**Product**
A wheeled diesel generator for site contractors, farms and hire yards. It powers three-phase machines and single-phase tools where there is no mains.

**Output**
- At least 10 kVA, 230/400 V, 50 Hz
- One 16 A three-pole and one 32 A five-pole socket to IEC 60309-2, each able to deliver its phase current up to 16 A
- Voltage and running hours shown; key start from 12 V
- At least 6 hours at three-quarter load on one tank

**Handling**
- One person wheels it on firm ground and brakes it by foot
- No more than 250 kg without fuel, battery included
- Within 1,250 x 950 x 1,050 mm (length, width, height), socket lids shut
- At least 50 mm ground clearance
- Must not tip on a 20 degree slope, whichever way it faces
- Kerbs and truck beds give jolts of three times its weight

**Environment and safety**
- Outdoors in rain, IP23 to ISO 8528-13, in air up to 40 °C
- Moving parts out of reach to ISO 13857
- Feeds tools directly, not a building's earthed wiring
- Shipped with the battery disconnected

**Service**
- Fuel, and coolant if it has any, filled without tools
- Oil drained without lifting or tilting the set

**Making**
- 400 sets a year
- We are a steel fabrication shop. We keep one bending radius per tube size, and this volume doesn't pay for press dies.

---

## What the sockets and the jolts ask for

A full 16 A on one phase needs 3 x 230 V x 16 A = 11 kVA, so the 10 kVA minimum is too small. I choose 12 kVA: 12,000 / (1.73 x 400) = 17.3 A a phase. At a power factor of 0.8 that is 9.6 kW. With about 1.7 kW of alternator loss, that takes 11.3 of the engine's 12 kW. Its derating in 40 °C air must be had from the maker; if it passes 0.7 kW, the set must be rated lower.

Three-quarter load is 7.2 kW, for which I allow 3 litres an hour. Six hours need 18 usable litres.

The set comes to 218 kg, or 238 kg with fuel. I estimate its centre of mass 450 mm up and 370 mm from the axle. Each wheel then carries about 600 N and each castor 570 N; a jolt makes these 1,800 and 1,700 N.

## Where the heavy things go

| Choice | Taken | Alternative | Why it loses |
|---|---|---|---|
| Speed | 3,000 rpm, two poles, direct drive | 1,500 rpm, four poles | Even 11 kVA needs about 1,560 cc instead of 850. Scaled from this engine's 65 kg, that adds 54 kg: 272 kg, over the limit |
| Tank | Low, under the alternator | Flat, on the hood | 18 litres would be only 44 mm deep there, but the fuel lies over the silencer and the coolant filler |
| Running gear | Two wheels, two braked castors | Two wheels and feet | Lifting at the end grip takes 238 x 9.81 x 370 / 877 = 985 N |
| Frame | Two bent hoops, two butt welds | Straight tubes | The loop's twelve corners become twelve mitred welds |

Engine and alternator lie in line. The radiator and wheels are at one end, the controls and castors at the other. The wheels stand outside the frame on an 840 mm axle, for track width.

## A frame that the tank helps to carry

The hoops are 28 x 2 mm tube, bent to 60 mm radius. Their top bars are the grips. The engine's bearer brings about 450 N to each lower rail, 1,350 N in a jolt. Between tank bearer and axle that makes 1,350 x 345 x 197 / 542 = 169 N m, and 169,000 / 992 mm³ = 171 MPa, under S235's 235 MPa. But the castors stand 220 mm beyond that bearer, so the whole frame's bending must be worked out before release. The butt welds lie between the two tank bearers, where the welded-in tank bridges them.

The 20 mm axle touches the rails from below, so the rails take the wheel load directly. At 67 mm from wheel to rail it sees 1,800 x 67 / 785 mm³ = 154 MPa. With a kerb under one wheel alone it is 307 MPa, too much for S235: a 25 mm axle must replace it, at 3,600 x 67 / 1,534 mm³ = 157 MPa.

The tank measures 402 x 508 x 118 mm inside: 24.1 litres. Its pick-up stands 7.5 mm off the floor, which leaves 22.6 litres. One baffle carries the alternator's mounts, and a rib in the bearer below takes that load on to the castors. The other baffle stands under the battery.

## One rigid power unit on rubber

A cast adapter, the stator casing and a cast bearing carrier are centred on 218 mm spigots and clamped by four long M8 bolts. This keeps the 0.8 mm air gap even. The rotor sits on the crankshaft's 1:5 taper, drawn up by an M12 bolt, and needs just one bearing of its own.

Four mounts of 230 N/mm carry about 130 kg. Their natural frequency is √(920,000 / 130) / 6.28 = 13 Hz, well below the 50 Hz of rotation. Guards leave the unit 10 mm to move. The top coolant hose lies in a bow, so it bends instead of pulling.

## Air in, rain and fingers out

The alternator draws air through down-turned louvres and throws it out through 45 slots in the adapter. They are 5.5 mm wide, with the blades about 13 mm behind the outer face; ISO 13857 asks 10 mm for slots up to 6 mm. At an estimated 0.073 m³/s, 1.7 kW warms the air by about 19 K.

The louvres' mouths are 7.5 mm wide, for which 20 mm is asked. With 40 mm nuts to carry the cover, the head of the rotor's bolt would turn only 8 mm behind the nearest. The nuts are 60 mm long, which makes it 8 + 20 = 28 mm.

Slotted guards close the space between engine and radiator. Panel vents are 10 mm squares.

The control panel is recessed 68 mm. Behind it, a wiring box closes on a sponge seal squeezed from 5 to 3.5 mm, with cable glands in its floor. The coolant filler lies under a hatch that turns by hand.

## Protecting two unlike sockets

A B20 three-pole breaker carries about 18 A in a 50 °C box, against 17.3 A. The heat run must show that the box gets no hotter, or this breaker must become a hydraulic-magnetic one. It is too large to guard the 16 A socket against overload, so that socket has its own 16 A thermal breaker. The star point stays off earth: tools are protected by separation. The battery leads hang unhooked, long enough to reach the posts.

## Pieces, materials and processes

| Pieces | Material | Process at 400 sets | What it asks of the shape |
|---|---|---|---|
| Hoops | S235 tube | Mandrel bending | One radius; panel pilots drilled after welding |
| Rails, cross tubes, radiator bearer, collars | S235 tube | Sawing; coping where they meet tube | Stock sections |
| Bearers, feet, posts, saddles | S235, 3 and 5 mm | Laser, folding where needed | Inside radius of one thickness |
| Tank | DC01, 2 mm | Laser, folding, seam welding | Two shells, seams reached from outside |
| Hood, lid, guards, tray, wiring box | DC01, 1.5 mm | Laser, folding, powder coat | Hood shoulder step-bent, as there are no press dies |
| Silencer, heat shields | DC01, 1.5 mm | Laser, folding, welding, heat paint | Two shells; each shield is one folded piece |
| Axle | S235 bar | Turning, cross drilling | Chamfered ends |
| Rotor shaft | C45 | Turning, milling, grinding | Taper socket and 44 mm seat cut in one chucking |
| Adapter, carrier | Aluminium A356 | Sand casting, machining | 1.2° draft, 3 mm of stock |
| Alternator cover | PA6-GF30 | Moulding | Draft, 2.5 mm wall |
| Hatch and ring | ASA | Moulding | Walls of 2.5 to 4 mm |

Bought: engine, radiator, wound stator and rotor packs, bearing, wheels, castors, mounts, battery, instruments, sockets, breakers, hoses and fasteners.

## Order of assembly

1. Weld the frame; weld and leak-test the tank, then weld it in. Drill the panel pilots through jigs, and coat.
2. Fit wheels, castors, battery and mounts.
3. Build the alternator on to the engine and lower the unit on to its mounts.
4. Fit radiator, fan guards, silencer and hoses.
5. Wire the control tray and screw it on.
6. Fit guards, hood sides, lid and hatch.
7. Test insulation, earth continuity, leaks and output.

## Check against the brief

- **Output:** 12 kVA, 50 Hz by calculation, before the engine's derating; load test to come. The three-pole and five-pole sockets are bought to IEC 60309.
- **16 A from each socket:** missed when hot on the single-phase one. Its thermal breaker holds only about 14 A at 50 °C, and is reset from below the panel. A hydraulic-magnetic 16 A breaker, which heat doesn't derate, must replace it; its room in the box has to be checked.
- **Displays and start:** met, with voltmeter, hour meter and a 12 V key switch.
- **Tools only:** met at a first fault, the star point is off earth. A second one, with two tools plugged in, must trip the B20, which can take 5 x 20 = 100 A; if the alternator's short-circuit current is lower, an insulation monitor that cuts the output at the first fault must be added.
- **Making:** met. Each tube size has one bending radius, and the sheet parts are cut and folded. Still open: quotes must show that 400 sets a year pay for the moulds of cover, hatch and ring, or these become folded sheet.
- **Running time:** 22.6 / 3 = 7.5 hours; consumption to be tested.
- **Mass:** met as drawn, 218 kg with battery against 250 kg; the changes asked for may add 32 kg.
- **Size:** met, 1,136 x 840 x 929 mm against 1,250 x 950 x 1,050 mm. Larger wheels and castors, asked for below, make the height about 929 + 45 = 974 mm.
- **Ground clearance:** met under the frame, 78 mm at the saddles. Missed at the castors themselves, whose forks end 30 mm above the ground. They need 125 mm wheels instead of 80: 30 + 45 / 2 = 52 mm, to be checked on the castor chosen, as its fork may reach lower. Such castors stand about 45 mm taller, so the large wheels must grow to 200 + 2 x 45 = 290 mm to keep the set level, and the slope has to be worked out again.
- **Slope:** about 30° with the castors trailing inward, from the estimated centre of mass; to be tested.
- **Jolts:** upward ones aren't shown yet for the rails, and are missed by the 20 mm axle when one wheel takes them. Sideways ones are missed: 130 x 9.81 x 3 = 3,800 N on four mounts of 35 N/mm in shear would move the power unit 27 mm, and it has 10. Rubber-faced stops must catch it within that room, sideways and lengthwise, both low down and at the middle rails, because it also rocks; their load on the frame has to be worked out. The castors are rated at 120 kg and see a peak of about 175 kg, or 350 kg on one alone; the larger ones must be rated for that, the large wheels for 370 kg, and both tested.
- **One person, foot brakes:** partly met. A foot reaches the pedals only when the castors trail toward the control end. The two large wheels don't swivel, and must get foot brakes too. Push force to be tested.
- **IP23:** to be spray-tested, the breaker's open toggle above all.
- **40 °C air:** to be tested in a heat run.
- **ISO 13857:** missed at two places. The engine's room to move leaves a 19 mm corner on each side, about 90 mm from the fan; 120 mm is asked. A slot of 10 to 13 mm stays open below, between sump and radiator, as near as 45 mm to the fan; 80 mm or more is asked. Plates that move with the engine must overlap the fan guards at the corners and the radiator's underside at the slot, until the distances are kept with the engine at its stops too. The alternator's louvres are met, with 28 mm.
- **Filling and draining:** met. The cap is reached through the open control end, coolant through the hatch, and the oil plug points down 193 mm above ground.
- **Shipping:** met, leads unhooked.

Bare, the tail pipe could burn a hand at an estimated 250 °C. A folded shield therefore stands 14 mm off its sides, welded to the pipe's back and, by two narrow tongues, to its end. Only fingers put into the shield's open top or bottom, into the 30 mm gap left in its back, toward the alternator, or into the pipe's mouth about 50 mm inside the frame, can still touch hot pipe. Perforated sheet must close the shield's gaps, and a sign mark the mouth. How warm the shield itself gets is to be measured in the heat run. I also accept a silencer of painted plain steel, a fuel filter changed with the lid off, and a tank that can't be taken out of the frame.

The model that follows doesn't have the changes that the check still asks for. All of them hold up its release: plates at the fan and tail shield, brakes, castors, wheels, axle and stops for safety, the socket's breaker because you asked for 16 A.

design.py (build123d, millimetres) builds the pieces and their assembly, and ends with product, the parts list, where each made piece names the folder of its shop programs. Part 1 of 4:

FILE: design.py
"""Wheeled 12 kVA diesel generator: tube frame, base tank, engine, two-pole alternator, hood and control tray."""

from math import ceil, cos, radians, sin, tan

from build123d import *


# Frame: x runs from the control end to the radiator end
HALF_L, HALF_W = 545, 310  # to the centres of the uprights
TUBE_D, TUBE_WALL, TUBE_BEND = 28, 2, 60
TUBE_R = TUBE_D / 2
BUTT_X = -315  # the two hoops meet behind the side guards
RAIL_Z, KINK_Z, TOP_Z, LEAN = 124, 628, 893, 6  # the uprights lean in above the kink
MID_Z, MID_W, MID_H, MID_CORNER, MID_L, MID_MITRE = 579, 25, 50, 4, 1074, 20
MID_Y = HALF_W + TUBE_R - MID_W / 2  # flush with the uprights' outside
CROSS_Z, CROSS_D, CROSS_L, COPE_GAP = 596, 22, 600, 0.2
SHEET, TANK_T, PLATE, THICK = 1.5, 2, 3, 5  # a fold's inside radius is one thickness
BEARER_L, BEARER_H, BEARER_W, BEARER_Z = 596, 24, 70, 138
ENGINE_BEARER_X, ENGINE_BEARER_H, RADIATOR_X = 135, 28, 398
BOX_BEARER_H, BOX_BEARER_CORNER = 25, 5  # the radiator's bearer is a closed tube, stiff against twist
TANK_BEARER_W, TANK_BEARER_X = 100, (-430, -210)
RIB_L, STRAP_STUD_Y = 500, -240  # the rib under the alternator's baffle, and the earth strap's stud
M5_CLEAR, M6_CLEAR, M8_CLEAR, M10_CLEAR = 5.5, 7, 9, 11
PANEL_SCREW, PILOT = 5.5, 4.4
SMALL_SCREW, SMALL_PILOT = 4.2, 3.3

# Running gear
WHEEL_D, WHEEL_W, HUB_L, WHEEL_X, HUB_Y = 200, 48, 58, 332, 348
AXLE_D, AXLE_L, AXLE_Z = 20, 840, WHEEL_D / 2  # 20 h9 bright bar, for the wheels' sealed ball bearings
AXLE_PIN, AXLE_PIN_Y = 5, 412
HUB_SEAL, HUB_SEAL_SUNK = (25, 32), 1.5  # each bearing's rubber seal, between its bush and the hub
COLLAR_D, COLLAR_WALL, COLLAR_L, SADDLE_L, SADDLE_H = 25, 2.4, 20, 70, 32  # each collar is welded at its inboard end only
CASTOR_D, CASTOR_H, CASTOR_TRAIL, CASTOR_HOLES = 80, 108, 36, (80, 60)
CASTOR_Y, CASTOR_SWIVEL = 195, 90

# Fuel tank
TANK = (406, 512, 122)  # 24 litres
TANK_X, TANK_Z = -282, CASTOR_H + BEARER_H
TANK_TOP = TANK_Z + TANK[2]
NECK_AT, NECK_D, NECK_BORE, NECK_H = (-450, 195), 48, 38, 50
NECK_THREAD, NECK_PITCH, NECK_THREAD_L, NECK_RELIEF, NECK_ROOT = 45, 2, 11, 4, 42  # M45 x 2 for the cap
NECK_RINGS, RING_W, RING_D = (16, 22, 28), 3, 45
FEED_AT, RETURN_AT, DRAIN_AT, EARTH_AT = (-440, -186), (-104, -80), (-310, -215), (-468, -235)  # return and drain
PORT_D, PORT_H, PORT_THREAD, PORT_PITCH, PORT_HOLE = 34, 12, 12, 1.5, 27  # M12 x 1.5 for standpipes and plug
BOSS_D, BOSS_H, CHAMFER = 40, 26, 0.5
TAB_W, TAB_Y = 30, (-190, 0, 190)  # the baffles' tabs are welded shut in the tank's top, and dressed flush

# Hood and lid
HOOD_L, HOOD_Z, HOOD_IN, HOOD_SCREW_Y, HOOD_SCREW_Z = 1116, 650, 208, 221, 663
HOOD_TOP = TOP_Z + TUBE_R
LIP_L, LEDGE_L, LEDGE_Z, LEDGE_IN = 1056, 970, 886, 172
LID_L, LID_W, LID_Z, LID_END = 984, 413, 917, 45
CAP_PITCH, CAP_Y, CAP_HOLE, CLINCH_HOLE = 440, 186, 25, 8.7
FILTER_X, FILTER_Z = -331, (742, 824)  # two screws in the hood
HATCH_X, HATCH_HOLE, HATCH_TURN, HATCH_POSE = 378, 156, 45, 108
RING_OD, RING_T, RING_PCD, RING_SCREW_HOLE, RING_POSE = 198, 4, 180, 4.5, 30
HATCH_R, HATCH_TOP, HATCH_WALL = 76, 12, 3
SEAT_R, SEAT_Z, LUG_R, LUG_W, RAMP_ANGLE, RAMP_DROP = 66, 7.4, 70, 22, 10, 1.2  # bayonet
POCKET, POCKET_AT = (22, 38, 14), 42
HATCH_SEAL = (146, 151, 2.3)  # soft closed-cell sponge, squeezed by 30 % with about 35 N, so that fingers can turn the hatch

# Guards
VENT, VENT_PITCH, CORNER = 10, 18.4, 5
GUARD_X, GUARD_W, GUARD_Z, GUARD_LIP = -314, 354, (115, 576), 18
GUARD_SCREW_X, GUARD_SCREW_Z, GUARD_LIP_Z = 167, (RAIL_Z, 566), (146, 552)
GUARD_VENT_X, GUARD_VENT_Z = 121, (284, 490)
REGULATOR_Z, REGULATOR_HOLES = 495, (100, 64)  # four bolts in the near guard
END_W, END_LIP_W = 644, 580
LOW_Z, LOW_SCREW_Z, LOW_VENT_Y = (199, 298), (211, 286), 234
GRILLE_Z, GRILLE_SCREW_Z, GRILLE_VENT_Z, GRILLE_PITCH = (145, 620), (211, 560), 358, (135, 98)

# Control tray: u runs to the operator's right and v up, from the middle of the panel
TRAY_Z, TRAY_H, TRAY_D, TRAY_FLANGE, TRAY_SCREW_Z = 727, 166, 68, 28, (659, 796)
PANEL_X = -HALF_L - TUBE_R + TRAY_D  # back of the panel
KEY_AT, BREAKER_AT, HOURS_AT, LAMP_AT, VOLTS_AT = (-230, -3), (-154, -5), (-68, 9), (-64, -36), (17, -3)
BREAKER_NOSE, BREAKER_DEEP, BREAKER_SCREW, RAIL_W = (54, 45), 44, 39, 35  # three 18 mm poles, 35 mm rail to IEC 60715
HOURS_BEZEL, VOLTS_BEZEL = 48, 72
HOURS_CUT, VOLTS_CUT, CUT_PLAY, KEY_HOLE, LAMP_HOLE = 45, 68, 0.3, 22.3, 16.3  # cut-outs to IEC 61554 and IEC 60947-5-1
# Sockets to IEC 60309-2, 16 A and 32 A: the gap for the plug's shroud and its depth, the contacts' circle, the entries for live and earth pins,
# and the keyway: the size across it and the gap, and its depth
BLUE = dict(at=(118, 8), flange=(62, 62), holes=(47, 47), cut=56, gasket=60, barrel=52, length=24, tilt=0, poles=3, gap=(36, 44.3), deep=37, circle=17.5, entries=(6, 8), keyway=(47.5, 37))
RED = dict(at=(208, 12), flange=(92, 100), holes=(77, 85), cut=58, gasket=64, barrel=72, length=60, tilt=20, poles=5, gap=(52.9, 64.7), deep=46, circle=30.3, entries=(7, 9), keyway=(71.2, 45))
KEYWAY_W = 7.5  # at six o'clock
GASKET_T, GASKET_GAP, GASKET_W = 1.5, 1, 3  # closed-cell sponge behind meters and sockets: free, squeezed, wide
BREAKER_GASKET_T, BREAKER_SET_BACK, BREAKER_GRIP = 3, 1, 1  # its shoulders squeeze the sponge from 3 to 2, and its flanks the side strips from 4 to 3
BOX, BOX_FLANGE, BOX_STUDS, STUD_HOLE = (504, 140, 72), 25, (534, 60), 9  # wiring box
EAVES = 19  # its roof and floor overhang both ends, and its corner seams are welded shut
BOX_SEAL_W, BOX_SEAL_T, BOX_SPACER = 6, 5, (8.4, 14, 3.5)  # closed-cell sponge all round the box, squeezed by 30 % down to four spacers
BOX_BOND_AT, BOX_DRAIN_U, BOX_DRAIN = (140, 50), -200, 5  # the box's earth stud, and the hole that drains and airs it
GLAND_U, GLAND_HOLE, CABLE_D, BOND_AT = (-104, 110), 25.5, 13, (50, 52)
EARTH_GLAND_U, EARTH_GLAND_HOLE, EARTH_D = 50, 12.3, 5.5  # for the lead from the tray to the frame
RESET_U, RESET_HOLE = 165, 12.3  # the blue socket's own breaker stands in the box's floor, and is reset from below
RESET_BODY, RESET_NECK, RESET_BUTTON, RESET_TRAVEL, SPADE, SPADE_PITCH = (29, 14, 32), (12, 11), (7, 14), 4, (0.8, 6.3, 10), 16  # M12 x 1 neck, tabs to IEC 61210

# Engine and its mounts
AXIS_Z, ENGINE_X = 460, -60  # crankshaft, and the face that the alternator bolts to
ENGINE_BASE, ENGINE_BOLTS, V_ANGLE = 220, (100, 250), 40
ENGINE_FOOT_L, ENGINE_FOOT_W, ENGINE_FOOT_TOP, ENGINE_MOUNT_Y = 140, 430, 304, 186
MOUNT_D, MOUNT_H, MOUNT_STUD, MOUNT_THREAD = 40, 30, 23, 8
PILOT_D, PILOT_PCD = 78, 100  # the engine's output flange, four M10
TAPER_D, TAPER, TAPER_AT = 30, 0.2, 20  # 1:5 crankshaft taper
SHAKE = 10  # room that engine and alternator need to move on their mounts
OIL_PLUG_AT = (320, 80)  # in the sump's floor: the oil falls clear of hoses, bearer and axle into a pan on the ground

# Alternator, by distance from the engine's face
# Air goes in at the louvres, through the carrier, the stator's ducts and the rotor, into the fan's eye and out through the adapter's slots: about 0.073 m3/s
SQUARE, SQUARE_R, TIE, WEB, WEB_D, DRAFT, CAST_STOCK, LEAD_IN = 212, 24, 174, 12, 240, 1.2, 3, 1
CUP_D, CUP_BORE, SPIGOT_D, SPIGOT, WINDOW_R, SPOKE = 230, 208, 218, 6, (48, 85), 26
OUTLET, OUTLET_Z, OUTLET_PITCH, OUTLETS, OUTLET_SIDES = (5.5, 32), 33, 9.5, 15, (0, 180, 270)  # slots round the fan, none on top; to ISO 13857: 6 wide at most as cast, and 10 or more from the blades
STATOR_D, STATOR_BORE, STATOR_AT, STATOR_L, AIR_GAP = 190, 116, 96, 170, 0.8
CASING_WALL, CASING_PLAY, CASING_RIBS, CASING_RIB = 3.5, 0.04, 8, 6
FAN_R, FAN_EYE_R, FAN_Z, FAN_HUB, FAN_BLADES = 101, 66, (20, 48), (44, 56, 28), 11
ADAPTER_L, CARRIER_L = STATOR_AT + SPIGOT, 68
CARRIER_AT = STATOR_AT + STATOR_L - SPIGOT + CARRIER_L
SPOT_D, SPOT_Z = 126, 10  # turned pad under the adapter's bolts
HUB_D, HUB_H, HUB_HOLE, FITTING_R = 76, 24, 44, (42, 74)
BEARING_D, BEARING_BORE, BEARING_W, BEARING_AT, BEARING_FLOOR = 52, 25, 15, 306, 4  # 6205
O_RING, O_GROOVE_D, O_GROOVE_W, O_GROOVE_Z = (51, 2.5), 56, 3.3, 12  # keeps the outer ring from creeping, and lets it slide as the shaft warms
SHAFT_AT, SHAFT_END, SHAFT_BORE, SOCKET_END = 24, 354, 14, 60
SHAFT_STEPS = ((44.06, STATOR_AT), (38.08, STATOR_AT + STATOR_L + 2), (32, BEARING_AT), (25.01, 323), (22.08, SHAFT_END))  # diameter, to; knurled under the rotor core and the slip rings
JACK_THREAD, JACK_PITCH, JACK_L, CENTRE_D = 16, 2, 24, 17  # an M16 bolt and a rod push the rotor off its taper
WIRE_GROOVE, GROOVE_W, GROOVE_FLOOR = (296, 321), 5, 10  # takes the field's two leads under the bearing
FOOT_T, FOOT_W, FOOT_BASE, FOOT_LIP, FOOT_MOUNT, FOOT_OPEN = THICK, 276, 58, 32, (-414, 116), 180  # it stays 25 from the fuel cap
FOOT_X, FOOT_Z = ENGINE_X - CARRIER_AT, TANK_TOP + BOSS_H + MOUNT_H
ROTOR_BOLT_L, ROTOR_WASHER, TIE_L, TIE_NUT_L, COVER_WALL, COVER_GLAND = 330, (13, 30, 6), 350, 60, 2.5, 72  # the nuts keep the louvres 28 from the rotor bolt's head
LOUVRE_L, LOUVRE_PITCH, LOUVRE_R, LOUVRE_V, LOUVRE_ARC = (110, 135, 150, 165, 165, 165, 165, 165), 18, 12.5, -88, 85  # hoods that open downward, from the lowest up
FITTING_AT = sum(FITTING_R) / 2
BOARD, BOARD_STUDS, BARRIER_H, BOARD_LID = (50, 58, 14), (24, 34), 18, (54, 62, 12)  # 12 mm of air or more between the phases' lugs

# Radiator and silencer
RADIATOR_W, STAY_W, STAY_Z, STAY_LEDGE, STAY_BOLT_Y = 424, 126, (222, 480), 40, 235
STAY_BOLTS, STAY_BOLT_Z, LEDGE_BOLTS, POST_W = 100, (255, 443), 34, 58
FAN_GUARD_X, FAN_GUARD_Z, FAN_BOLT_X, FAN_BOLT_Z = (245, 333), (250, 676), 320, (290, 520)
FAN_SLOT, FAN_SLOT_PITCH = (8, 36), (16, 46)
FAN_RETURN, FLYWHEEL_CASE_R, SUMP, SUMP_Z = 100, 165, (90, 280, 110), 200  # the guards close in on the engine, with room for it to shake
RADIATOR_Z, FAN_TOP_END, FAN_TOP_BOLTS, FAN_SKIRT = (240, 678), 340, (325, 150), (250, 84)  # the guard's top, whose skirt shuts the room between the returns
SILENCER, SILENCER_AT, PIPE_D, PIPE_HOLE = (220, 160, 140), (-240, 190, 620), 35, 35.4
INLET_Z, INLET_L, PORT_BOLTS, FLANGE_T, MANIFOLD_X = 720, 225, 64, 6, -70
TAIL_X, TAIL_TOP, TAIL_Z, TAIL_OUT, TAIL_BEND, TAIL_ANGLE = -165, 680, 490, 95, 70, 50  # it ends inside the frame, out of reach of a hand on the rail
TAIL_SHIELD_Z, TAIL_MOUTH, TONGUE_W = (450, 600), 45, 6  # the tail pipe's own shield, and the hole in it that the gas leaves by
WEEP_D, WEEP_Z = 4, SILENCER_AT[2] + 4  # condensate runs out down the tail pipe
HANGER_Y, HANGER_Z, HANGER_W, HANGER_L, HANGER_HOLE = 142, 590, 30, 75, 18
HANGER_SLEEVE = (8.4, 12, 20)  # the hanger's grommet slides on it, 6 each way, as the silencer grows
SHIELD_GAP, SHIELD_OVER, SHIELD_TAB = 14, 14, 25  # keeps the silencer's heat off wiring box, hood and rail

# Battery, 12 V 35 Ah in a U1 case
BATTERY, BATTERY_AT, BATTERY_STUDS = (197, 131, 155), (-215, -186), 236
POST_AT, POST_D, POST_H, POST_TAPER = (75, -40), (17.9, 19.5), 18, 1 / 9  # minus and plus, to EN 50342-2
FUSE_BOX, STRAP_BARREL = (56, 40, 26), 10
BATTERY_TRAY_L, STRAP_W, PAD_T, PAD_FITTED, PAD_DROP = 262, 30, 4, 3.5, 40

# Cables and hoses
CABLE_BEND, HOSE_BEND = 3.2, 5.3  # least radius of a bend, in outside diameters
COOLANT_D, SPIGOT_PIPE, HOSE_LAP, ELBOW_R = 30, 24, 20, 18  # the coolant hoses go on elbows that point along them
TOP_HOSE_Z, BOTTOM_HOSE_Y, BOTTOM_HOSE_Z = 708, 185, 178
TOP_HOSE_ANGLES, TOP_HOSE_LEG = (-70, 30), 195  # from x, out and back: a level bow toward the near hood, which bends as the engine shakes
HOSE_BEAD = 1  # round each elbow's mouth; the hose's clip sits behind it

UP, DOWN = (Align.CENTER, Align.CENTER, Align.MIN), (Align.CENTER, Align.CENTER, Align.MAX)
SIDES = (-1, 1)
HEXAGONS = {4: (7, 2.8, 3.2), 5: (8, 3.5, 4.7), 6: (10, 4, 5.2), 8: (13, 5.3, 6.8), 10: (16, 6.4, 8.4), 12: (18, 7.5, 10.8)}  # flats, head, nut


def seat(point, toward=(0, 0, 1)):
    return Plane(point, z_dir=toward).location


def facing(x, y=0, z=0):
    """Axes of a face at the control end: x to the operator's right, y up, z toward him."""
    return Plane((x, y, z), x_dir=(0, -1, 0), z_dir=(-1, 0, 0)).location


def grid(dx, dy):
    return [(i * dx / 2, j * dy / 2) for i in SIDES for j in SIDES]


def upright_y(z):
    return HALF_W - max(0, z - KINK_Z) * tan(radians(LEAN))


def skin_y(z):
    return upright_y(z) + TUBE_R / cos(radians(LEAN))


def turned(*profile):
    """A body of revolution about z, from (radius, height) corners; a third number rounds the corner."""
    with BuildPart() as body:
        with BuildSketch(Plane.XZ) as section:
            Polygon(*[corner[:2] for corner in profile])
            for r, z, radius in [corner for corner in profile if len(corner) > 2]:
                fillet(section.vertices().sort_by_distance((r, z))[0], radius)
        revolve(axis=Axis.Z)
    return body.part


def sleeve(bore, outside, length, z=0):
    return turned((bore / 2, z), (outside / 2, z), (outside / 2, z + length), (bore / 2, z + length))


def bent(points, t, radii=None):
    """Section of a folded sheet: one face follows the points, and the metal lies to their left."""
    p = [Vector(q) for q in points]
    ways = [(b - a).normalized() for a, b in zip(p, p[1:])]
    left = [Vector(-w.Y, w.X) for w in ways]
    shifts = [left[0], *[(a + b) / (1 + a.dot(b)) for a, b in zip(left, left[1:])], left[-1]]
    turns = [a.cross(b).Z > 0 for a, b in zip(ways, ways[1:])]
    inside = radii or [t] * len(turns)
    q = [a + s * t for a, s in zip(p, shifts)]
    with BuildSketch() as section:
        with BuildLine():
            FilletPolyline(*p, radius=[r + t * k for r, k in zip(inside, turns)])
            FilletPolyline(*q, radius=[r + t * (not k) for r, k in zip(inside, turns)])
            Line(p[0], q[0])
            Line(p[-1], q[-1])
        make_face()
    return section.sketch


def flange(a, b, t, height, lip=0, ears=0, relief=0.5):
    """A flange folded up from the edge a-b of a plate that lies to its left; a lip turns outward, or inward if negative."""
    a, b = Vector(a), Vector(b)
    along, half = (b - a).normalized(), (b - a).length / 2 + ears
    plane = Plane((a + b) / 2, x_dir=(along.Y, -along.X, 0), z_dir=-along)
    with BuildPart() as leg:
        with BuildSketch(plane):
            add(bent([(-t, 0), (2 * t, 0), (2 * t, height)] + [(2 * t + lip, height)] * bool(lip), t))
        extrude(amount=half, both=True)
        if ears:  # corner reliefs
            with Locations(plane * Pos(0, 0, half), plane * Pos(0, 0, -half)):
                Box(6 * t, 4 * t, 2 * (ears + relief), mode=Mode.SUBTRACT)
    return leg.part


def edges_of(corners):
    return list(zip(corners, corners[1:] + corners[:1]))


def inset(length, width, t):
    """Corners of the flat bottom of a pan with these outside sizes."""
    x, y = length / 2 - 2 * t, width / 2 - 2 * t
    return [(-x, -y), (x, -y), (x, y), (-x, y)]


def vent_field(columns, rows):
    """Centres of a field of diamonds, with a second grid between the first."""
    return [p.position for k in (0, 1) for p in GridLocations(VENT_PITCH, VENT_PITCH, columns - k, rows - k).local_locations]


# ---- Frame: MIG welded, then drilled for the panel screws and powder coated

def end_seats(heights):
    return [seat((-HALF_L - TUBE_R, s * upright_y(z), z), (-1, 0, 0)) for z in heights for s in SIDES]


def lean_seat(x, z):
    return seat((x, -skin_y(z), z), (0, -cos(radians(LEAN)), sin(radians(LEAN))))


def guard_seats(side, z):
    return [seat((GUARD_X + k * GUARD_SCREW_X, side * (HALF_W + TUBE_R), z), (0, side, 0)) for k in SIDES]


HALF_TURN = Rot(0, 0, 180)
NEAR_HOOD_SEATS = [s for k in SIDES for s in (lean_seat(k * HALF_L, HOOD_SCREW_Z), seat((k * HALF_L, -HOOD_SCREW_Y, HOOD_TOP)))]
HOOD_SEATS = NEAR_HOOD_SEATS + [HALF_TURN * s for s in NEAR_HOOD_SEATS]
HOOP_HOOD_SEATS = [s for s in HOOD_SEATS if s.position.X < 0]
CONTROL_HOOP_SEATS = HOOP_HOOD_SEATS + end_seats(TRAY_SCREW_Z + LOW_SCREW_Z) + [guard_seats(s, RAIL_Z)[0] for s in SIDES]
RADIATOR_HOOP_SEATS = HOOP_HOOD_SEATS + end_seats(GRILLE_SCREW_Z) + [HALF_TURN * guard_seats(s, RAIL_Z)[1] for s in SIDES]
MID_RAIL_SEATS = [seat((GUARD_X + k * GUARD_SCREW_X, -MID_W / 2, GUARD_SCREW_Z[1] - MID_Z), (0, -1, 0)) for k in SIDES]
TAIL_PATH = [(0, 0, 0), (0, 0, TAIL_Z - TAIL_TOP), (TAIL_OUT, 0, TAIL_Z - TAIL_TOP)]


def bent_tube(points, d, wall, radius):
    with BuildPart() as tube:
        with BuildLine() as path:
            FilletPolyline(*points, radius=radius)
        with BuildSketch(Plane(points[0], z_dir=Vector(points[1]) - Vector(points[0]))):
            Circle(d / 2)
            Circle(d / 2 - wall, mode=Mode.SUBTRACT)
        sweep(path=path.wire())
    return tube.part

def hoop_path(butt):
    half = [(butt, -HALF_W, RAIL_Z), (-HALF_L, -HALF_W, RAIL_Z), (-HALF_L, -HALF_W, KINK_Z), (-HALF_L, -upright_y(TOP_Z), TOP_Z)]
    return half + [(x, -y, z) for x, y, z in reversed(half)]


def hoop(butt, seats):
    with BuildPart() as part:
        add(bent_tube(hoop_path(butt), TUBE_D, TUBE_WALL, TUBE_BEND))
        with Locations(*seats):
            Cylinder(PILOT / 2, 4 * TUBE_WALL, mode=Mode.SUBTRACT)
    return part.part


def make_control_hoop():
    return hoop(BUTT_X, CONTROL_HOOP_SEATS)


def make_radiator_hoop():
    return hoop(-BUTT_X, RADIATOR_HOOP_SEATS)


def make_near_rail():
    with BuildPart() as rail:
        with BuildSketch(Plane.YZ):
            RectangleRounded(MID_W, MID_H, MID_CORNER)
            RectangleRounded(MID_W - 2 * TUBE_WALL, MID_H - 2 * TUBE_WALL, MID_CORNER - TUBE_WALL, mode=Mode.SUBTRACT)
        extrude(amount=HALF_L, both=True)
        for k in SIDES:  # mitred, to clear the cross tubes
            split(bisect_by=Plane((k * MID_L / 2, 0, 0), z_dir=(-k, -tan(radians(MID_MITRE)), 0)))
        with Locations((0, MID_Y - HALF_W)), GridLocations(2 * HALF_L, 0, 2, 1):
            Hole(TUBE_R)
        with Locations(*MID_RAIL_SEATS):
            Cylinder(PILOT / 2, 4 * TUBE_WALL, mode=Mode.SUBTRACT)
    return rail.part


def make_far_rail():
    return mirror(make_near_rail(), Plane.XZ)

def make_cross_tube():
    with BuildPart() as tube:
        with BuildSketch(Plane.YZ):
            Circle(CROSS_D / 2)
            Circle(CROSS_D / 2 - TUBE_WALL, mode=Mode.SUBTRACT)
        extrude(amount=CROSS_L / 2, both=True)
        with GridLocations(2 * HALF_W, 0, 2, 1):
            Hole(TUBE_R + COPE_GAP)
    return tube.part


def channel(width, height, rail_height, holes, d):
    """A channel across the frame, web on z = 0, with its flanges coped to the lower rails."""
    with BuildPart() as part:
        with BuildSketch(Plane.XZ):
            add(bent([(-width / 2, height), (-width / 2, 0), (width / 2, 0), (width / 2, height)], PLATE))
        extrude(amount=BEARER_L / 2, both=True)
        with Locations(*[(0, s * HALF_W, rail_height) for s in SIDES]):
            Cylinder(TUBE_R, 2 * width, rotation=(0, 90, 0), mode=Mode.SUBTRACT)
        with Locations(*holes):
            Hole(d / 2)
    return part.part


CASTOR_BOLTS = [(u, s * CASTOR_Y + v) for s in SIDES for u, v in grid(*CASTOR_HOLES[::-1])]


def make_tank_bearer():
    return channel(TANK_BEARER_W, BEARER_H, RAIL_Z - CASTOR_H, CASTOR_BOLTS, M8_CLEAR)


def make_bearer_rib():  # takes the alternator's weight from the tank's baffle straight to the castors
    with BuildPart() as rib:
        Box(RIB_L, BEARER_H - PLATE, PLATE, align=UP)
    return rib.part


def make_engine_bearer():
    return channel(BEARER_W, ENGINE_BEARER_H, BEARER_Z - RAIL_Z, [(0, s * ENGINE_MOUNT_Y) for s in SIDES], M10_CLEAR)


def make_radiator_bearer():
    with BuildPart() as bearer:
        with BuildSketch(Plane.YZ):
            RectangleRounded(BEARER_W, BOX_BEARER_H, BOX_BEARER_CORNER)
            RectangleRounded(BEARER_W - 2 * PLATE, BOX_BEARER_H - 2 * PLATE, BOX_BEARER_CORNER - PLATE, mode=Mode.SUBTRACT)
        extrude(amount=HALF_W - TUBE_R / 2, both=True)
        with Locations(*[(s * HALF_W, 0, RAIL_Z - BEARER_Z + BOX_BEARER_H / 2) for s in SIDES]):  # coped to the lower rails
            Cylinder(TUBE_R, 2 * BEARER_W, rotation=(90, 0, 0), mode=Mode.SUBTRACT)
    return bearer.part


def upright_angle(width, height, t, holes):
    """An angle whose ledge lies on z = 0 and points to -y, bolted through the ledge."""
    with BuildPart() as angle:
        with BuildSketch(Plane.YZ):
            add(bent([(-STAY_LEDGE, 0), (0, 0), (0, height)], t))
        extrude(amount=width / 2, both=True)
        with Locations((0, RADIATOR_W / 2 - STAY_BOLT_Y)), GridLocations(LEDGE_BOLTS, 0, 2, 1):
            Hole(M8_CLEAR / 2)
        for x, z in holes:
            with Locations(seat((x, 0, z), (0, 1, 0))):
                Cylinder(M8_CLEAR / 2, 4 * t, mode=Mode.SUBTRACT)
    return angle.part


STAY_HOLES = [(k * STAY_BOLTS / 2, z - STAY_Z[0]) for k in SIDES for z in STAY_BOLT_Z]


def make_radiator_post():
    return upright_angle(POST_W, STAY_Z[0] - BEARER_Z, THICK, [])


def make_radiator_stay():
    return upright_angle(STAY_W, STAY_Z[1] - STAY_Z[0], PLATE, STAY_HOLES)


def make_axle():
    with BuildPart() as axle:
        Cylinder(AXLE_D / 2, AXLE_L)
        chamfer(axle.edges().filter_by(GeomType.CIRCLE), 2 * CHAMFER)
        with Locations(*[(0, 0, s * AXLE_PIN_Y) for s in SIDES]):
            Cylinder(AXLE_PIN / 2, 2 * AXLE_D, rotation=(0, 90, 0), mode=Mode.SUBTRACT)
    return axle.part


def make_axle_collar():
    return sleeve(COLLAR_D - 2 * COLLAR_WALL, COLLAR_D, COLLAR_L)


def make_axle_saddle():
    top, bottom = AXLE_D / 2, AXLE_D / 2 - SADDLE_H
    with BuildPart() as saddle:
        with BuildSketch():
            Polygon((-SADDLE_L / 2, top), (-SADDLE_L / 2, 0), (-top, bottom), (top, bottom), (SADDLE_L / 2, 0), (SADDLE_L / 2, top))
            with Locations((0, top)):
                SlotCenterToCenter(AXLE_D, AXLE_D + 2 * COPE_GAP, rotation=90, mode=Mode.SUBTRACT)
        extrude(amount=THICK)
    return saddle.part


# ---- Tank and silencer: each is two folded shells, seam welded round its baffles

def upper_shell(size, t, holes):
    length, width, height = size
    with BuildPart() as shell:
        with BuildSketch(Plane.XZ):
            add(bent([(length / 2, 0), (length / 2, height), (-length / 2, height), (-length / 2, 0)], t))
        extrude(amount=width / 2, both=True)
        for place, d in holes:
            with Locations(place):
                Cylinder(d / 2, 4 * t, mode=Mode.SUBTRACT)
    return shell.part


def lower_shell(size, t, hole, d):
    length, width, height = size
    with BuildPart() as shell:
        with BuildSketch(Plane.YZ):
            add(bent([(-width / 2, height - t), (-width / 2, 0), (width / 2, 0), (width / 2, height - t)], t))
        extrude(amount=length / 2 - t, both=True)
        fillet(shell.edges().filter_by(Axis.Y).group_by(Axis.Z)[-1], t)
        with Locations(hole):
            Hole(d / 2)
    return shell.part


BAFFLE_X = (FOOT_MOUNT[0], BATTERY_AT[0])


def make_tank_top():
    ports = ((NECK_AT, NECK_BORE), (FEED_AT, PORT_HOLE), (RETURN_AT, PORT_HOLE))
    with BuildPart() as top:
        add(upper_shell(TANK, TANK_T, [((x - TANK_X, y, TANK[2]), d) for (x, y), d in ports]))
        with Locations(*[(x - TANK_X, y, TANK[2]) for x in BAFFLE_X for y in TAB_Y]):
            Box(TANK_T + 2 * COPE_GAP, TAB_W + 2 * COPE_GAP, 4 * TANK_T, mode=Mode.SUBTRACT)
    return top.part


def make_tank_bottom():
    return lower_shell(TANK, TANK_T, (DRAIN_AT[0] - TANK_X, DRAIN_AT[1]), PORT_HOLE)


def make_tank_baffle():  # one carries the alternator's mounts, and one the battery
    with BuildPart() as baffle:
        with BuildSketch() as outline:
            Rectangle(TANK[1] - 2 * TANK_T, TANK[2] - 2 * TANK_T)
            chamfer(outline.vertices(), 25)  # fuel and air pass at the corners
            with Locations(*[(y, TANK[2] / 2 - TANK_T) for y in TAB_Y]):
                Rectangle(TAB_W, 2 * TANK_T)
        extrude(amount=TANK_T)
    return baffle.part


def make_filler_neck():
    r, thread, shoulder = NECK_D / 2, NECK_THREAD / 2, NECK_H - NECK_THREAD_L - NECK_RELIEF
    root = NECK_ROOT / 2
    with BuildPart() as neck:
        add(turned((NECK_BORE / 2, 0), (r, 0), (r, shoulder), (root, shoulder), (root, shoulder + NECK_RELIEF), (thread, shoulder + NECK_RELIEF),
                   (thread, NECK_H - 1), (thread - 1, NECK_H), (NECK_BORE / 2, NECK_H)))
        for z in NECK_RINGS:
            add(sleeve(RING_D, NECK_D + 2, RING_W, z), mode=Mode.SUBTRACT)
    return neck.part


def boss(d, height, thread):
    with BuildPart() as part:
        Cylinder(d / 2, height, align=UP)
        chamfer(part.edges().group_by(Axis.Z)[-1], CHAMFER)
        Hole(thread / 2)
    return part.part


def make_port_boss():
    return boss(PORT_D, PORT_H, PORT_THREAD)


def make_mount_boss():
    return boss(BOSS_D, BOSS_H, MOUNT_THREAD)


def make_silencer_top():
    return upper_shell(SILENCER, SHEET, [(seat((SILENCER[0] / 2, 0, INLET_Z - SILENCER_AT[2]), (1, 0, 0)), PIPE_HOLE)])


def make_silencer_bottom():
    return lower_shell(SILENCER, SHEET, (TAIL_X - SILENCER_AT[0], 0), PIPE_HOLE)


def make_silencer_baffle():
    with BuildPart() as baffle:
        with BuildSketch() as outline:
            Rectangle(SILENCER[1] - 2 * SHEET, SILENCER[2] - 2 * SHEET)
            chamfer(outline.vertices(), 2 * SHEET)
            with Locations((0, INLET_Z - SILENCER_AT[2] - SILENCER[2] / 2)):
                Circle(PIPE_HOLE / 2, mode=Mode.SUBTRACT)
            with Locations((0, -SILENCER[2] / 4)), GridLocations(20, 20, 6, 3):
                Circle(5, mode=Mode.SUBTRACT)
        extrude(amount=SHEET)
    return baffle.part


def make_inlet_pipe():
    return sleeve(PIPE_D - 2 * SHEET, PIPE_D, INLET_L)


WEEP = seat((PIPE_D / 2, 0, WEEP_Z - TAIL_TOP), (1, 0, 0))


def make_tail_pipe():
    with BuildPart() as pipe:
        add(bent_tube(TAIL_PATH, PIPE_D, SHEET, TAIL_BEND))
        with Locations(WEEP):
            Cylinder(WEEP_D / 2, 4 * SHEET, mode=Mode.SUBTRACT)
    return pipe.part


def port_flange(t, bore, bolt):
    with BuildPart() as part:
        with BuildSketch():
            SlotCenterToCenter(PORT_BOLTS - 20, 48)
            Circle(bore / 2, mode=Mode.SUBTRACT)
            with GridLocations(PORT_BOLTS, 0, 2, 1):
                Circle(bolt / 2, mode=Mode.SUBTRACT)
        extrude(amount=t)
    return part.part


def make_exhaust_flange():
    return port_flange(FLANGE_T, PIPE_HOLE, M8_CLEAR)


def make_silencer_hanger():
    drop = SILENCER_AT[2] - HANGER_Z
    with BuildPart() as hanger:
        with BuildSketch(Plane.XZ):
            add(bent([(HANGER_L, 0), (0, 0), (0, -drop - 15)], PLATE))
        extrude(amount=HANGER_W / 2, both=True)
        with Locations(seat((0, 0, -drop), (1, 0, 0))):
            Cylinder(HANGER_HOLE / 2, 4 * PLATE, mode=Mode.SUBTRACT)
    return hanger.part


def make_heat_shield():  # stands off the silencer's outer side and end, and is plug welded through a tab at each end
    x, y, height = SILENCER[0] / 2, SILENCER[1] / 2, SILENCER[2]
    with BuildPart() as shield:
        with BuildSketch(Plane.XY.offset(-SHIELD_OVER)):
            add(bent([(SHIELD_TAB - x, -y), (-x - SHIELD_GAP, -y), (-x - SHIELD_GAP, y + SHIELD_GAP), (x, y + SHIELD_GAP), (x, y - SHIELD_TAB)], SHEET))
        extrude(amount=height + 2 * SHIELD_OVER)
        for z in (height / 4, 3 * height / 4):
            with Locations(seat((SHIELD_TAB / 2 - x, -y, z), (0, -1, 0)), seat((x, y - SHIELD_TAB / 2, z), (1, 0, 0))):
                Cylinder(M6_CLEAR / 2, 4 * SHEET, mode=Mode.SUBTRACT)
        with Locations((-x - SHIELD_GAP, HANGER_Y - SILENCER_AT[1], 2)):  # clears the hanger
            Box(4 * SHEET, HANGER_W + 6, 2 * SHIELD_OVER, align=DOWN, mode=Mode.SUBTRACT)
    return shield.part


def make_tail_shield():  # slides over the tail pipe from below; welded along the pipe's back, and by two tongues to its end
    r, side, (low, high) = PIPE_D / 2, PIPE_D / 2 + SHIELD_GAP, TAIL_SHIELD_Z
    with BuildPart() as shield:
        with BuildSketch(Plane.XY.offset(low - TAIL_TOP)):
            add(bent([(-r, -1), (-r, side), (TAIL_OUT, side), (TAIL_OUT, -side), (-r, -side)], SHEET))
        extrude(amount=high - low)
        with BuildSketch(Plane((TAIL_OUT, 0, TAIL_Z - TAIL_TOP), x_dir=(0, 1, 0), z_dir=(1, 0, 0))):
            Circle(TAIL_MOUTH / 2)
            Rectangle(2 * TAIL_MOUTH, TONGUE_W, mode=Mode.SUBTRACT)
            Circle(r - SHEET)
        extrude(amount=2 * SHEET, both=True, mode=Mode.SUBTRACT)
    return shield.part


# ---- Hood, lid and guards

CAPS = [(k * CAP_PITCH, s * CAP_Y) for s in SIDES for k in (-1, 0, 1)]
FILTER_SEATS = [lean_seat(FILTER_X, z) for z in FILTER_Z]
RING_SCREWS = [(RING_PCD / 2 * cos(radians(RING_POSE + 60 * k)), RING_PCD / 2 * sin(radians(RING_POSE + 60 * k))) for k in range(6)]


def hood_side(seats):
    lip, under = -HOOD_IN - SHEET, LEDGE_Z - SHEET
    with BuildPart() as hood:
        with BuildSketch(Plane.YZ):
            add(bent([(-skin_y(HOOD_Z), HOOD_Z), (-skin_y(HOOD_TOP), HOOD_TOP), (lip, HOOD_TOP), (lip, under), (-LEDGE_IN, under)],
                     SHEET, [TUBE_BEND + TUBE_R, SHEET, SHEET]))
        extrude(amount=HOOD_L / 2, both=True)
        for length, top in ((LIP_L, LID_Z), (LEDGE_L, LEDGE_Z + SHEET)):  # the lip clears the hoops, the ledge the lid's ends
            with Locations(*[(k * (length / 2 + 50), 0, top) for k in SIDES]):
                Box(100, 2 * (HOOD_IN + 2 * SHEET), 100, align=DOWN, mode=Mode.SUBTRACT)
        with Locations(*seats):
            Cylinder(M6_CLEAR / 2, 4 * SHEET, mode=Mode.SUBTRACT)
        with Locations(*[(x, y, LEDGE_Z) for x, y in CAPS if y < 0]):
            Cylinder(CLINCH_HOLE / 2, 4 * SHEET, mode=Mode.SUBTRACT)
    return hood.part


def make_near_hood():
    return hood_side(NEAR_HOOD_SEATS + FILTER_SEATS)


def make_far_hood():
    return hood_side(NEAR_HOOD_SEATS)


def make_lid():  # drawn upside down; its lips rest on the hood's ledges
    corners = inset(LID_L, LID_W, SHEET)
    with BuildPart() as lid:
        with BuildSketch():
            Polygon(*corners)
            with Locations(*CAPS):
                Circle(CAP_HOLE / 2, mode=Mode.SUBTRACT)
            with Locations((HATCH_X, 0)):
                Circle(HATCH_HOLE / 2, mode=Mode.SUBTRACT)
                with Locations(*RING_SCREWS):
                    Circle(RING_SCREW_HOLE / 2, mode=Mode.SUBTRACT)
        extrude(amount=SHEET)
        for k, (a, b) in enumerate(edges_of(corners)):
            add(flange(a, b, SHEET, LID_END, ears=1) if k % 2 else flange(a, b, SHEET, LID_Z - LEDGE_Z, LEDGE_IN - LID_W / 2, 1))
        with Locations(*[(x, y, LID_Z - LEDGE_Z) for x, y in CAPS]):
            Cylinder(M8_CLEAR / 2, 4 * SHEET, mode=Mode.SUBTRACT)
    return lid.part


def guard(width, heights, screws, fields, field, lips, slots=()):
    """A vented sheet: its outer face lies on z = 0, and y is the height above the floor."""
    with BuildPart() as part:
        with BuildSketch():
            with Locations((0, sum(heights) / 2)):
                RectangleRounded(width, heights[1] - heights[0], CORNER)
            with Locations(*screws):
                Circle(M6_CLEAR / 2, mode=Mode.SUBTRACT)
            for at in slots:
                with Locations(at):
                    SlotCenterToCenter(6, M6_CLEAR, rotation=90, mode=Mode.SUBTRACT)
        extrude(amount=SHEET)
        for a, b in lips:
            add(flange(a, b, SHEET, GUARD_LIP))
        with Locations(*[p + at for at in fields for p in field]):
            Box(VENT, VENT, 4 * SHEET, rotation=(0, 0, 45), mode=Mode.SUBTRACT)
    return part.part


def side_guard(slots):
    x, (low, high) = GUARD_W / 2, GUARD_LIP_Z
    return guard(GUARD_W, GUARD_Z, [(k * GUARD_SCREW_X, z) for k in SIDES for z in GUARD_SCREW_Z],
                 [(k * GUARD_VENT_X, z) for k in SIDES for z in GUARD_VENT_Z], vent_field(4, 5), [((x, low), (x, high)), ((-x, high), (-x, low))], slots)


def make_far_guard():
    return side_guard([])


def make_near_guard():
    return side_guard([(u, REGULATOR_Z + 3 + v) for u, v in grid(*REGULATOR_HOLES)])


def make_tank_guard():
    x, (low, high) = END_LIP_W / 2, LOW_Z
    return guard(END_W, LOW_Z, [(s * HALF_W, z) for s in SIDES for z in LOW_SCREW_Z],
                 [(s * LOW_VENT_Y, sum(LOW_Z) / 2) for s in SIDES], vent_field(5, 4), [((-x, low), (x, low)), ((x, high), (-x, high))])


def make_radiator_guard():
    x, low = END_LIP_W / 2, GRILLE_Z[0]
    return guard(END_W, GRILLE_Z, [(s * HALF_W, z) for s in SIDES for z in GRILLE_SCREW_Z],
                 [p.position + (0, GRILLE_VENT_Z) for p in GridLocations(*GRILLE_PITCH, 4, 4).local_locations], vent_field(5, 4), [((-x, low), (x, low))])


def make_far_fan_guard():  # x and y as the frame's x and z; its outer face lies on z = 0
    (start, end), (low, top) = FAN_GUARD_X, FAN_GUARD_Z
    x, y, axis = start + 2 * SHEET, low + 2 * SHEET, RADIATOR_W / 2 + SHEET
    beside_sump, over_sump, opening = axis - SUMP[1] / 2 - SHAKE, SUMP_Z + SUMP[2] + SHAKE, FLYWHEEL_CASE_R + SHAKE
    slots = [p.position + (FAN_RETURN / 2, (low + top) / 2) for p in GridLocations(*FAN_SLOT_PITCH, 5, 9).local_locations]
    slots = [p for p in slots if (p - (axis, AXIS_Z)).length > opening + 22 and (p.Y > AXIS_Z or p.X < beside_sump - FAN_SLOT[0])]
    with BuildPart() as part:
        with BuildSketch() as side:
            Polygon((x, y), (end, y), (end, top), (x, top))
            fillet(side.vertices().group_by(Axis.X)[-1], CORNER)
            with Locations(((start + end) / 2 - 12, (low + top) / 2)), GridLocations(*FAN_SLOT_PITCH, 3, 8):
                Rectangle(*FAN_SLOT, mode=Mode.SUBTRACT)
            with Locations(*[(FAN_BOLT_X, z) for z in FAN_BOLT_Z]):
                Circle(M8_CLEAR / 2, mode=Mode.SUBTRACT)
        extrude(amount=SHEET)
        add(flange((x, top), (x, y + 2 * SHEET), SHEET, FAN_RETURN))
        add(flange((x + 2 * SHEET, y), (FAN_BOLT_X - 18, y), SHEET, beside_sump))
        with Locations((start, AXIS_Z, axis)):
            Cylinder(opening, 4 * SHEET, rotation=(0, 90, 0), mode=Mode.SUBTRACT)
        with Locations((start, over_sump - SUMP[2] / 2, beside_sump)):
            Box(4 * SHEET, SUMP[2], FAN_RETURN, align=UP, mode=Mode.SUBTRACT)
        with Locations(*[(start, p.Y, p.X) for p in slots]):
            Box(4 * SHEET, *FAN_SLOT[::-1], mode=Mode.SUBTRACT)
    return part.part


def make_near_fan_guard():
    return mirror(make_far_fan_guard(), Plane.XY)


FAN_TOP_SEATS = [seat((FAN_TOP_BOLTS[0], s * FAN_TOP_BOLTS[1], RADIATOR_Z[1])) for s in SIDES]

def make_top_fan_guard():  # drawn upside down
    start, half = FAN_GUARD_X[0] - 0.5, RADIATOR_W / 2 + SHEET
    with BuildPart() as part:
        with BuildSketch() as top:
            Polygon((start, -half), (FAN_TOP_END, -half), (FAN_TOP_END, half), (start, half))
            fillet(top.vertices(), CORNER)
            with Locations((start + FAN_SLOT[1] - 4, 0)), GridLocations(0, FAN_SLOT_PITCH[0], 1, 25):
                Rectangle(*FAN_SLOT[::-1], mode=Mode.SUBTRACT)
            with Locations(*[(s.position.X, s.position.Y) for s in FAN_TOP_SEATS]):
                Circle(M8_CLEAR / 2, mode=Mode.SUBTRACT)
        extrude(amount=SHEET)
        add(flange((start, FAN_SKIRT[0] / 2), (start, -FAN_SKIRT[0] / 2), SHEET, FAN_SKIRT[1]))
        with Locations((start, 0, RADIATOR_Z[1] + SHEET - AXIS_Z)):
            Cylinder(FLYWHEEL_CASE_R + SHAKE, 8 * SHEET, rotation=(0, 90, 0), mode=Mode.SUBTRACT)
    return part.part


def make_hatch_ring():
    bore, out, under = HATCH_R + 0.5, HATCH_R + 3.5, SEAT_Z - HATCH_WALL
    with BuildPart() as ring:
        add(turned((SEAT_R, under), (bore, under, 1.5), (bore + 0.2, 0), (RING_OD / 2, 0), (RING_OD / 2 - 0.05, RING_T), (out + 0.2, RING_T, 1.5),
                   (out, HATCH_TOP, 1.5), (bore + 0.2, HATCH_TOP), (bore, SEAT_Z, 0.8), (SEAT_R, SEAT_Z)))
        with Locations(Rot(0, 0, HATCH_POSE + HATCH_TURN)):  # keyways for the hatch's lugs
            Box(2 * LUG_R + 1, LUG_W + 2, 4 * HATCH_TOP, mode=Mode.SUBTRACT)
        for angle, side in ((HATCH_POSE, -1), (HATCH_POSE + HATCH_TURN, 1)):  # stops, shut and open
            with Locations((0, 0, under)), PolarLocations(SEAT_R + 6, 2, angle), Locations((0, side * (LUG_W / 2 + 2.1 + 0.9 * side))):
                Box(10, 2 + 2 * (side > 0), HATCH_WALL, align=DOWN)
        with Locations(*RING_SCREWS):
            Hole(RING_SCREW_HOLE / 2)
    return ring.part

def make_hatch():
    under, lug_top, r = HATCH_TOP - HATCH_WALL, SEAT_Z - HATCH_WALL, SEAT_R - 0.5
    low, (a, b, deep) = lug_top - HATCH_WALL, POCKET
    with BuildPart() as lugs:  # of the bayonet
        with BuildSketch(Plane.XY.offset(low)):
            Circle(LUG_R)
            Circle(r - 1, mode=Mode.SUBTRACT)
            Rectangle(3 * LUG_R, LUG_W, mode=Mode.INTERSECT)
        extrude(amount=HATCH_WALL)
        with PolarLocations(LUG_R, 2), Locations(Location((0, -LUG_W / 2, lug_top), (RAMP_ANGLE, 0, 0))), Locations((0, 0, -RAMP_DROP)):  # lead-in ramps, right up to the round skirt
            Box(LUG_W, LUG_W, HATCH_WALL, align=UP, mode=Mode.SUBTRACT)
    with BuildPart() as hatch:
        add(turned((0, under), (r - HATCH_WALL, under, 1.5), (r - HATCH_WALL + 0.2, low), (r - 0.2, low), (r, under), (HATCH_R, under), (HATCH_R - 0.05, HATCH_TOP), (0, HATCH_TOP)))
        add(lugs.part)
        for wall, mode in ((2.5, Mode.ADD), (0, Mode.SUBTRACT)):  # finger recesses
            with BuildSketch(Plane.XY.offset(HATCH_TOP)), GridLocations(2 * POCKET_AT, 0, 2, 1):
                RectangleRounded(a + 2 * wall, b + 2 * wall, 2 + wall)
            recesses = extrude(amount=-deep - wall, taper=2, mode=Mode.PRIVATE)
            for recess in recesses.solids():
                add(recess.fillet(1 + wall, recess.edges().group_by(Axis.Z)[0]), mode=mode)
    return hatch.part


# ---- Control tray

def make_control_tray():
    v = TRAY_H / 2 - 2 * SHEET
    low, high = (upright_y(TRAY_Z + k * v) - TUBE_R - 3 * SHEET for k in SIDES)
    corners = [(-low, -v), (low, -v), (high, v), (-high, v)]
    with BuildPart() as tray:
        with BuildSketch():
            Polygon(*corners)
            for at, size in ((BREAKER_AT, [k + 2 * CUT_PLAY for k in BREAKER_NOSE]), (HOURS_AT, [HOURS_CUT + CUT_PLAY] * 2), (VOLTS_AT, [VOLTS_CUT + CUT_PLAY] * 2)):
                with Locations(at):
                    Rectangle(*size, mode=Mode.SUBTRACT)
            for at, d in ((KEY_AT, KEY_HOLE), (LAMP_AT, LAMP_HOLE), (BLUE["at"], BLUE["cut"]), (RED["at"], RED["cut"])):
                with Locations(at):
                    Circle(d / 2, mode=Mode.SUBTRACT)
            with Locations((KEY_AT[0], KEY_AT[1] + 11)):  # notch for the key switch's lug
                Rectangle(3.5, 4.4, mode=Mode.SUBTRACT)
            with Locations(BREAKER_AT), GridLocations(2 * BREAKER_SCREW, 0, 2, 1):
                Circle(RING_SCREW_HOLE / 2, mode=Mode.SUBTRACT)
            for outlet in (BLUE, RED):
                with Locations(outlet["at"]), GridLocations(*outlet["holes"], 2, 2):
                    Circle(SMALL_PILOT / 2, mode=Mode.SUBTRACT)
        extrude(amount=SHEET)
        for k, (a, b) in enumerate(edges_of(corners)):  # long corner reliefs let the punch past the leaning sides
            add(flange(a, b, SHEET, TRAY_D, TRAY_FLANGE, 1, relief=10) if k % 2 else flange(a, b, SHEET, TRAY_D + SHEET, ears=1))
        with Locations(*[(s * upright_y(z), z - TRAY_Z, TRAY_D) for s in SIDES for z in TRAY_SCREW_Z]):
            Cylinder(M6_CLEAR / 2, 4 * SHEET, mode=Mode.SUBTRACT)
    return tray.part


def make_wiring_box():
    length, height, deep = BOX
    corners, wall = inset(length, height, SHEET), deep - BOX_SPACER[2] - SHEET
    with BuildPart() as box:
        with BuildSketch():
            Polygon(*corners)
        extrude(amount=SHEET)
        for (a, b), (lip, ears) in zip(edges_of(corners), [(2 * BOX_SEAL_W, EAVES), (BOX_FLANGE, 1)] * 2):
            add(flange(a, b, SHEET, wall, lip, ears))
        with Locations(*[(u, v, wall) for u, v in grid(*BOX_STUDS)]):
            Cylinder(STUD_HOLE / 2, 4 * SHEET, mode=Mode.SUBTRACT)
        for u, d in [(u, GLAND_HOLE) for u in GLAND_U] + [(EARTH_GLAND_U, EARTH_GLAND_HOLE), (RESET_U, RESET_HOLE), (BOX_DRAIN_U, BOX_DRAIN)]:
            with Locations(seat((u, -height / 2, deep / 2), (0, -1, 0))):
                Cylinder(d / 2, 4 * SHEET, mode=Mode.SUBTRACT)
    return box.part


def hat(inside, height, span, width, t, holes, d):
    """A strap over something that stands on z = 0."""
    x = inside / 2
    with BuildPart() as strap:
        with BuildSketch(Plane.XZ):
            add(bent([(-span / 2, 0), (-x, 0), (-x, height), (x, height), (x, 0), (span / 2, 0)], t))
        extrude(amount=width / 2, both=True)
        with GridLocations(holes, 0, 2, 1):
            Hole(d / 2)
    return strap.part


def make_breaker_strap():
    return hat(BREAKER_NOSE[0] + 2 * GASKET_W, BREAKER_DEEP + BREAKER_SET_BACK, 2 * BREAKER_SCREW + 16, RAIL_W, SHEET, 2 * BREAKER_SCREW, SMALL_PILOT)


def make_battery_strap():
    return hat(BATTERY[0] + 2 * PAD_FITTED, BATTERY[2] + PAD_FITTED, BATTERY_TRAY_L, STRAP_W, TANK_T, BATTERY_STUDS, STUD_HOLE)


def make_battery_pad():  # lines the strap, and is squeezed by it
    x, top = BATTERY[0] / 2, BATTERY[2]
    with BuildPart() as pad:
        with BuildSketch(Plane.XZ):
            add(bent([(-x, top - PAD_DROP), (-x, top), (x, top), (x, top - PAD_DROP)], PAD_T))
        extrude(amount=STRAP_W / 2, both=True)
    return pad.part


def make_battery_tray():
    y = BATTERY[1] / 2 + TANK_T + 0.5
    with BuildPart() as tray:
        with BuildSketch(Plane.YZ):
            add(bent([(-y, 20), (-y, 0), (y, 0), (y, 20)], TANK_T))
        extrude(amount=BATTERY_TRAY_L / 2, both=True)
    return tray.part


# ---- Alternator

def make_engine_foot():
    out, top, rise = ENGINE_FOOT_W / 2, ENGINE_FOOT_TOP / 2 - THICK, ENGINE_BASE - BEARER_Z - MOUNT_H - THICK
    with BuildPart() as foot:
        with BuildSketch(Plane.YZ):
            add(bent([(-out, 0), (-top, 0), (-top, rise), (top, rise), (top, 0), (out, 0)], THICK))
        extrude(amount=ENGINE_FOOT_L / 2, both=True)
        with GridLocations(*ENGINE_BOLTS, 2, 2):
            Hole(M10_CLEAR / 2)
        with GridLocations(0, 2 * ENGINE_MOUNT_Y, 1, 2):
            Hole(M8_CLEAR / 2)
    return foot.part


def make_alternator_foot():
    half, root, t = SQUARE / 2, FOOT_Z - AXIS_Z + 2 * FOOT_T, FOOT_T
    ear, ear_top = HANGER_Y + HANGER_W / 2, HANGER_Z - AXIS_Z + 18
    with BuildPart() as foot:
        with BuildSketch() as outline:
            Polygon((-half, root), (half, root), (half, half), (-half + 40, half), (-ear + 40, ear_top), (-ear, ear_top), (-ear, half), (-half, 40))
            fillet(outline.vertices().filter_by_position(Axis.Y, half - 1, ear_top + 1), 2 * CORNER)
            Circle(FOOT_OPEN / 2, mode=Mode.SUBTRACT)
            with GridLocations(TIE, TIE, 2, 2):
                Circle(M8_CLEAR / 2, mode=Mode.SUBTRACT)
            with Locations((-HANGER_Y, HANGER_Z - AXIS_Z)):
                Circle(M8_CLEAR / 2, mode=Mode.SUBTRACT)
        extrude(amount=t)
        with BuildSketch(Plane.YZ):  # the cross beam, with its lip folded down
            add(bent([(root + t, t), (root - t, t), (root - t, FOOT_BASE), (root - t - FOOT_LIP, FOOT_BASE)], t))
        extrude(amount=FOOT_W / 2, both=True)
        with Locations(*[(s * (half + FOOT_W / 2), root, 2 * t) for s in SIDES]):
            Box(FOOT_W, 6 * t, 4 * t, align=DOWN, mode=Mode.SUBTRACT)
        with Locations(*[seat((s * FOOT_MOUNT[1], root - t, FOOT_X - FOOT_MOUNT[0]), (0, 1, 0)) for s in SIDES]):
            Cylinder(M8_CLEAR / 2, 4 * t, mode=Mode.SUBTRACT)
    return foot.part


def end_casting(length, hub=0):
    """An end housing as cast: a round web with four ears, and a ring that reaches to the stator."""
    top = length + CAST_STOCK
    slope = (top - WEB) * tan(radians(DRAFT))
    with BuildPart() as casting:
        with BuildSketch(Plane.XY.offset(-CAST_STOCK)) as web:
            RectangleRounded(SQUARE, SQUARE, SQUARE_R)
            Circle(WEB_D / 2)
            fillet([v for v in web.vertices() if abs(Vector(v.X, v.Y).length - WEB_D / 2) < 0.01 and abs(v.X * v.Y) > 1], 20)
        extrude(amount=WEB + CAST_STOCK, taper=DRAFT)
        add(turned((CUP_BORE / 2, WEB), (CUP_D / 2, WEB), (CUP_D / 2 - slope, top), (CUP_BORE / 2 + slope, top)))
        if hub:
            add(turned((0, WEB), (HUB_D / 2, WEB), (HUB_D / 2 - 0.5, hub), (0, hub)))
        fillet([e for e in casting.edges().filter_by_position(Axis.Z, WEB - 1, WEB + 1) if e.is_closed], 2.5)
    return casting.part


def adapter_casting():
    with BuildPart() as casting:
        add(end_casting(ADAPTER_L))
        for angle in OUTLET_SIDES:  # cored slots, parallel on each side
            with BuildSketch(Plane.YZ.rotated((0, 0, angle)).offset(CUP_BORE / 3)), Locations((0, OUTLET_Z)), GridLocations(OUTLET_PITCH, 0, OUTLETS, 1):
                RectangleRounded(*OUTLET, 2)
            extrude(amount=CUP_BORE / 4, mode=Mode.SUBTRACT)
    return casting.part
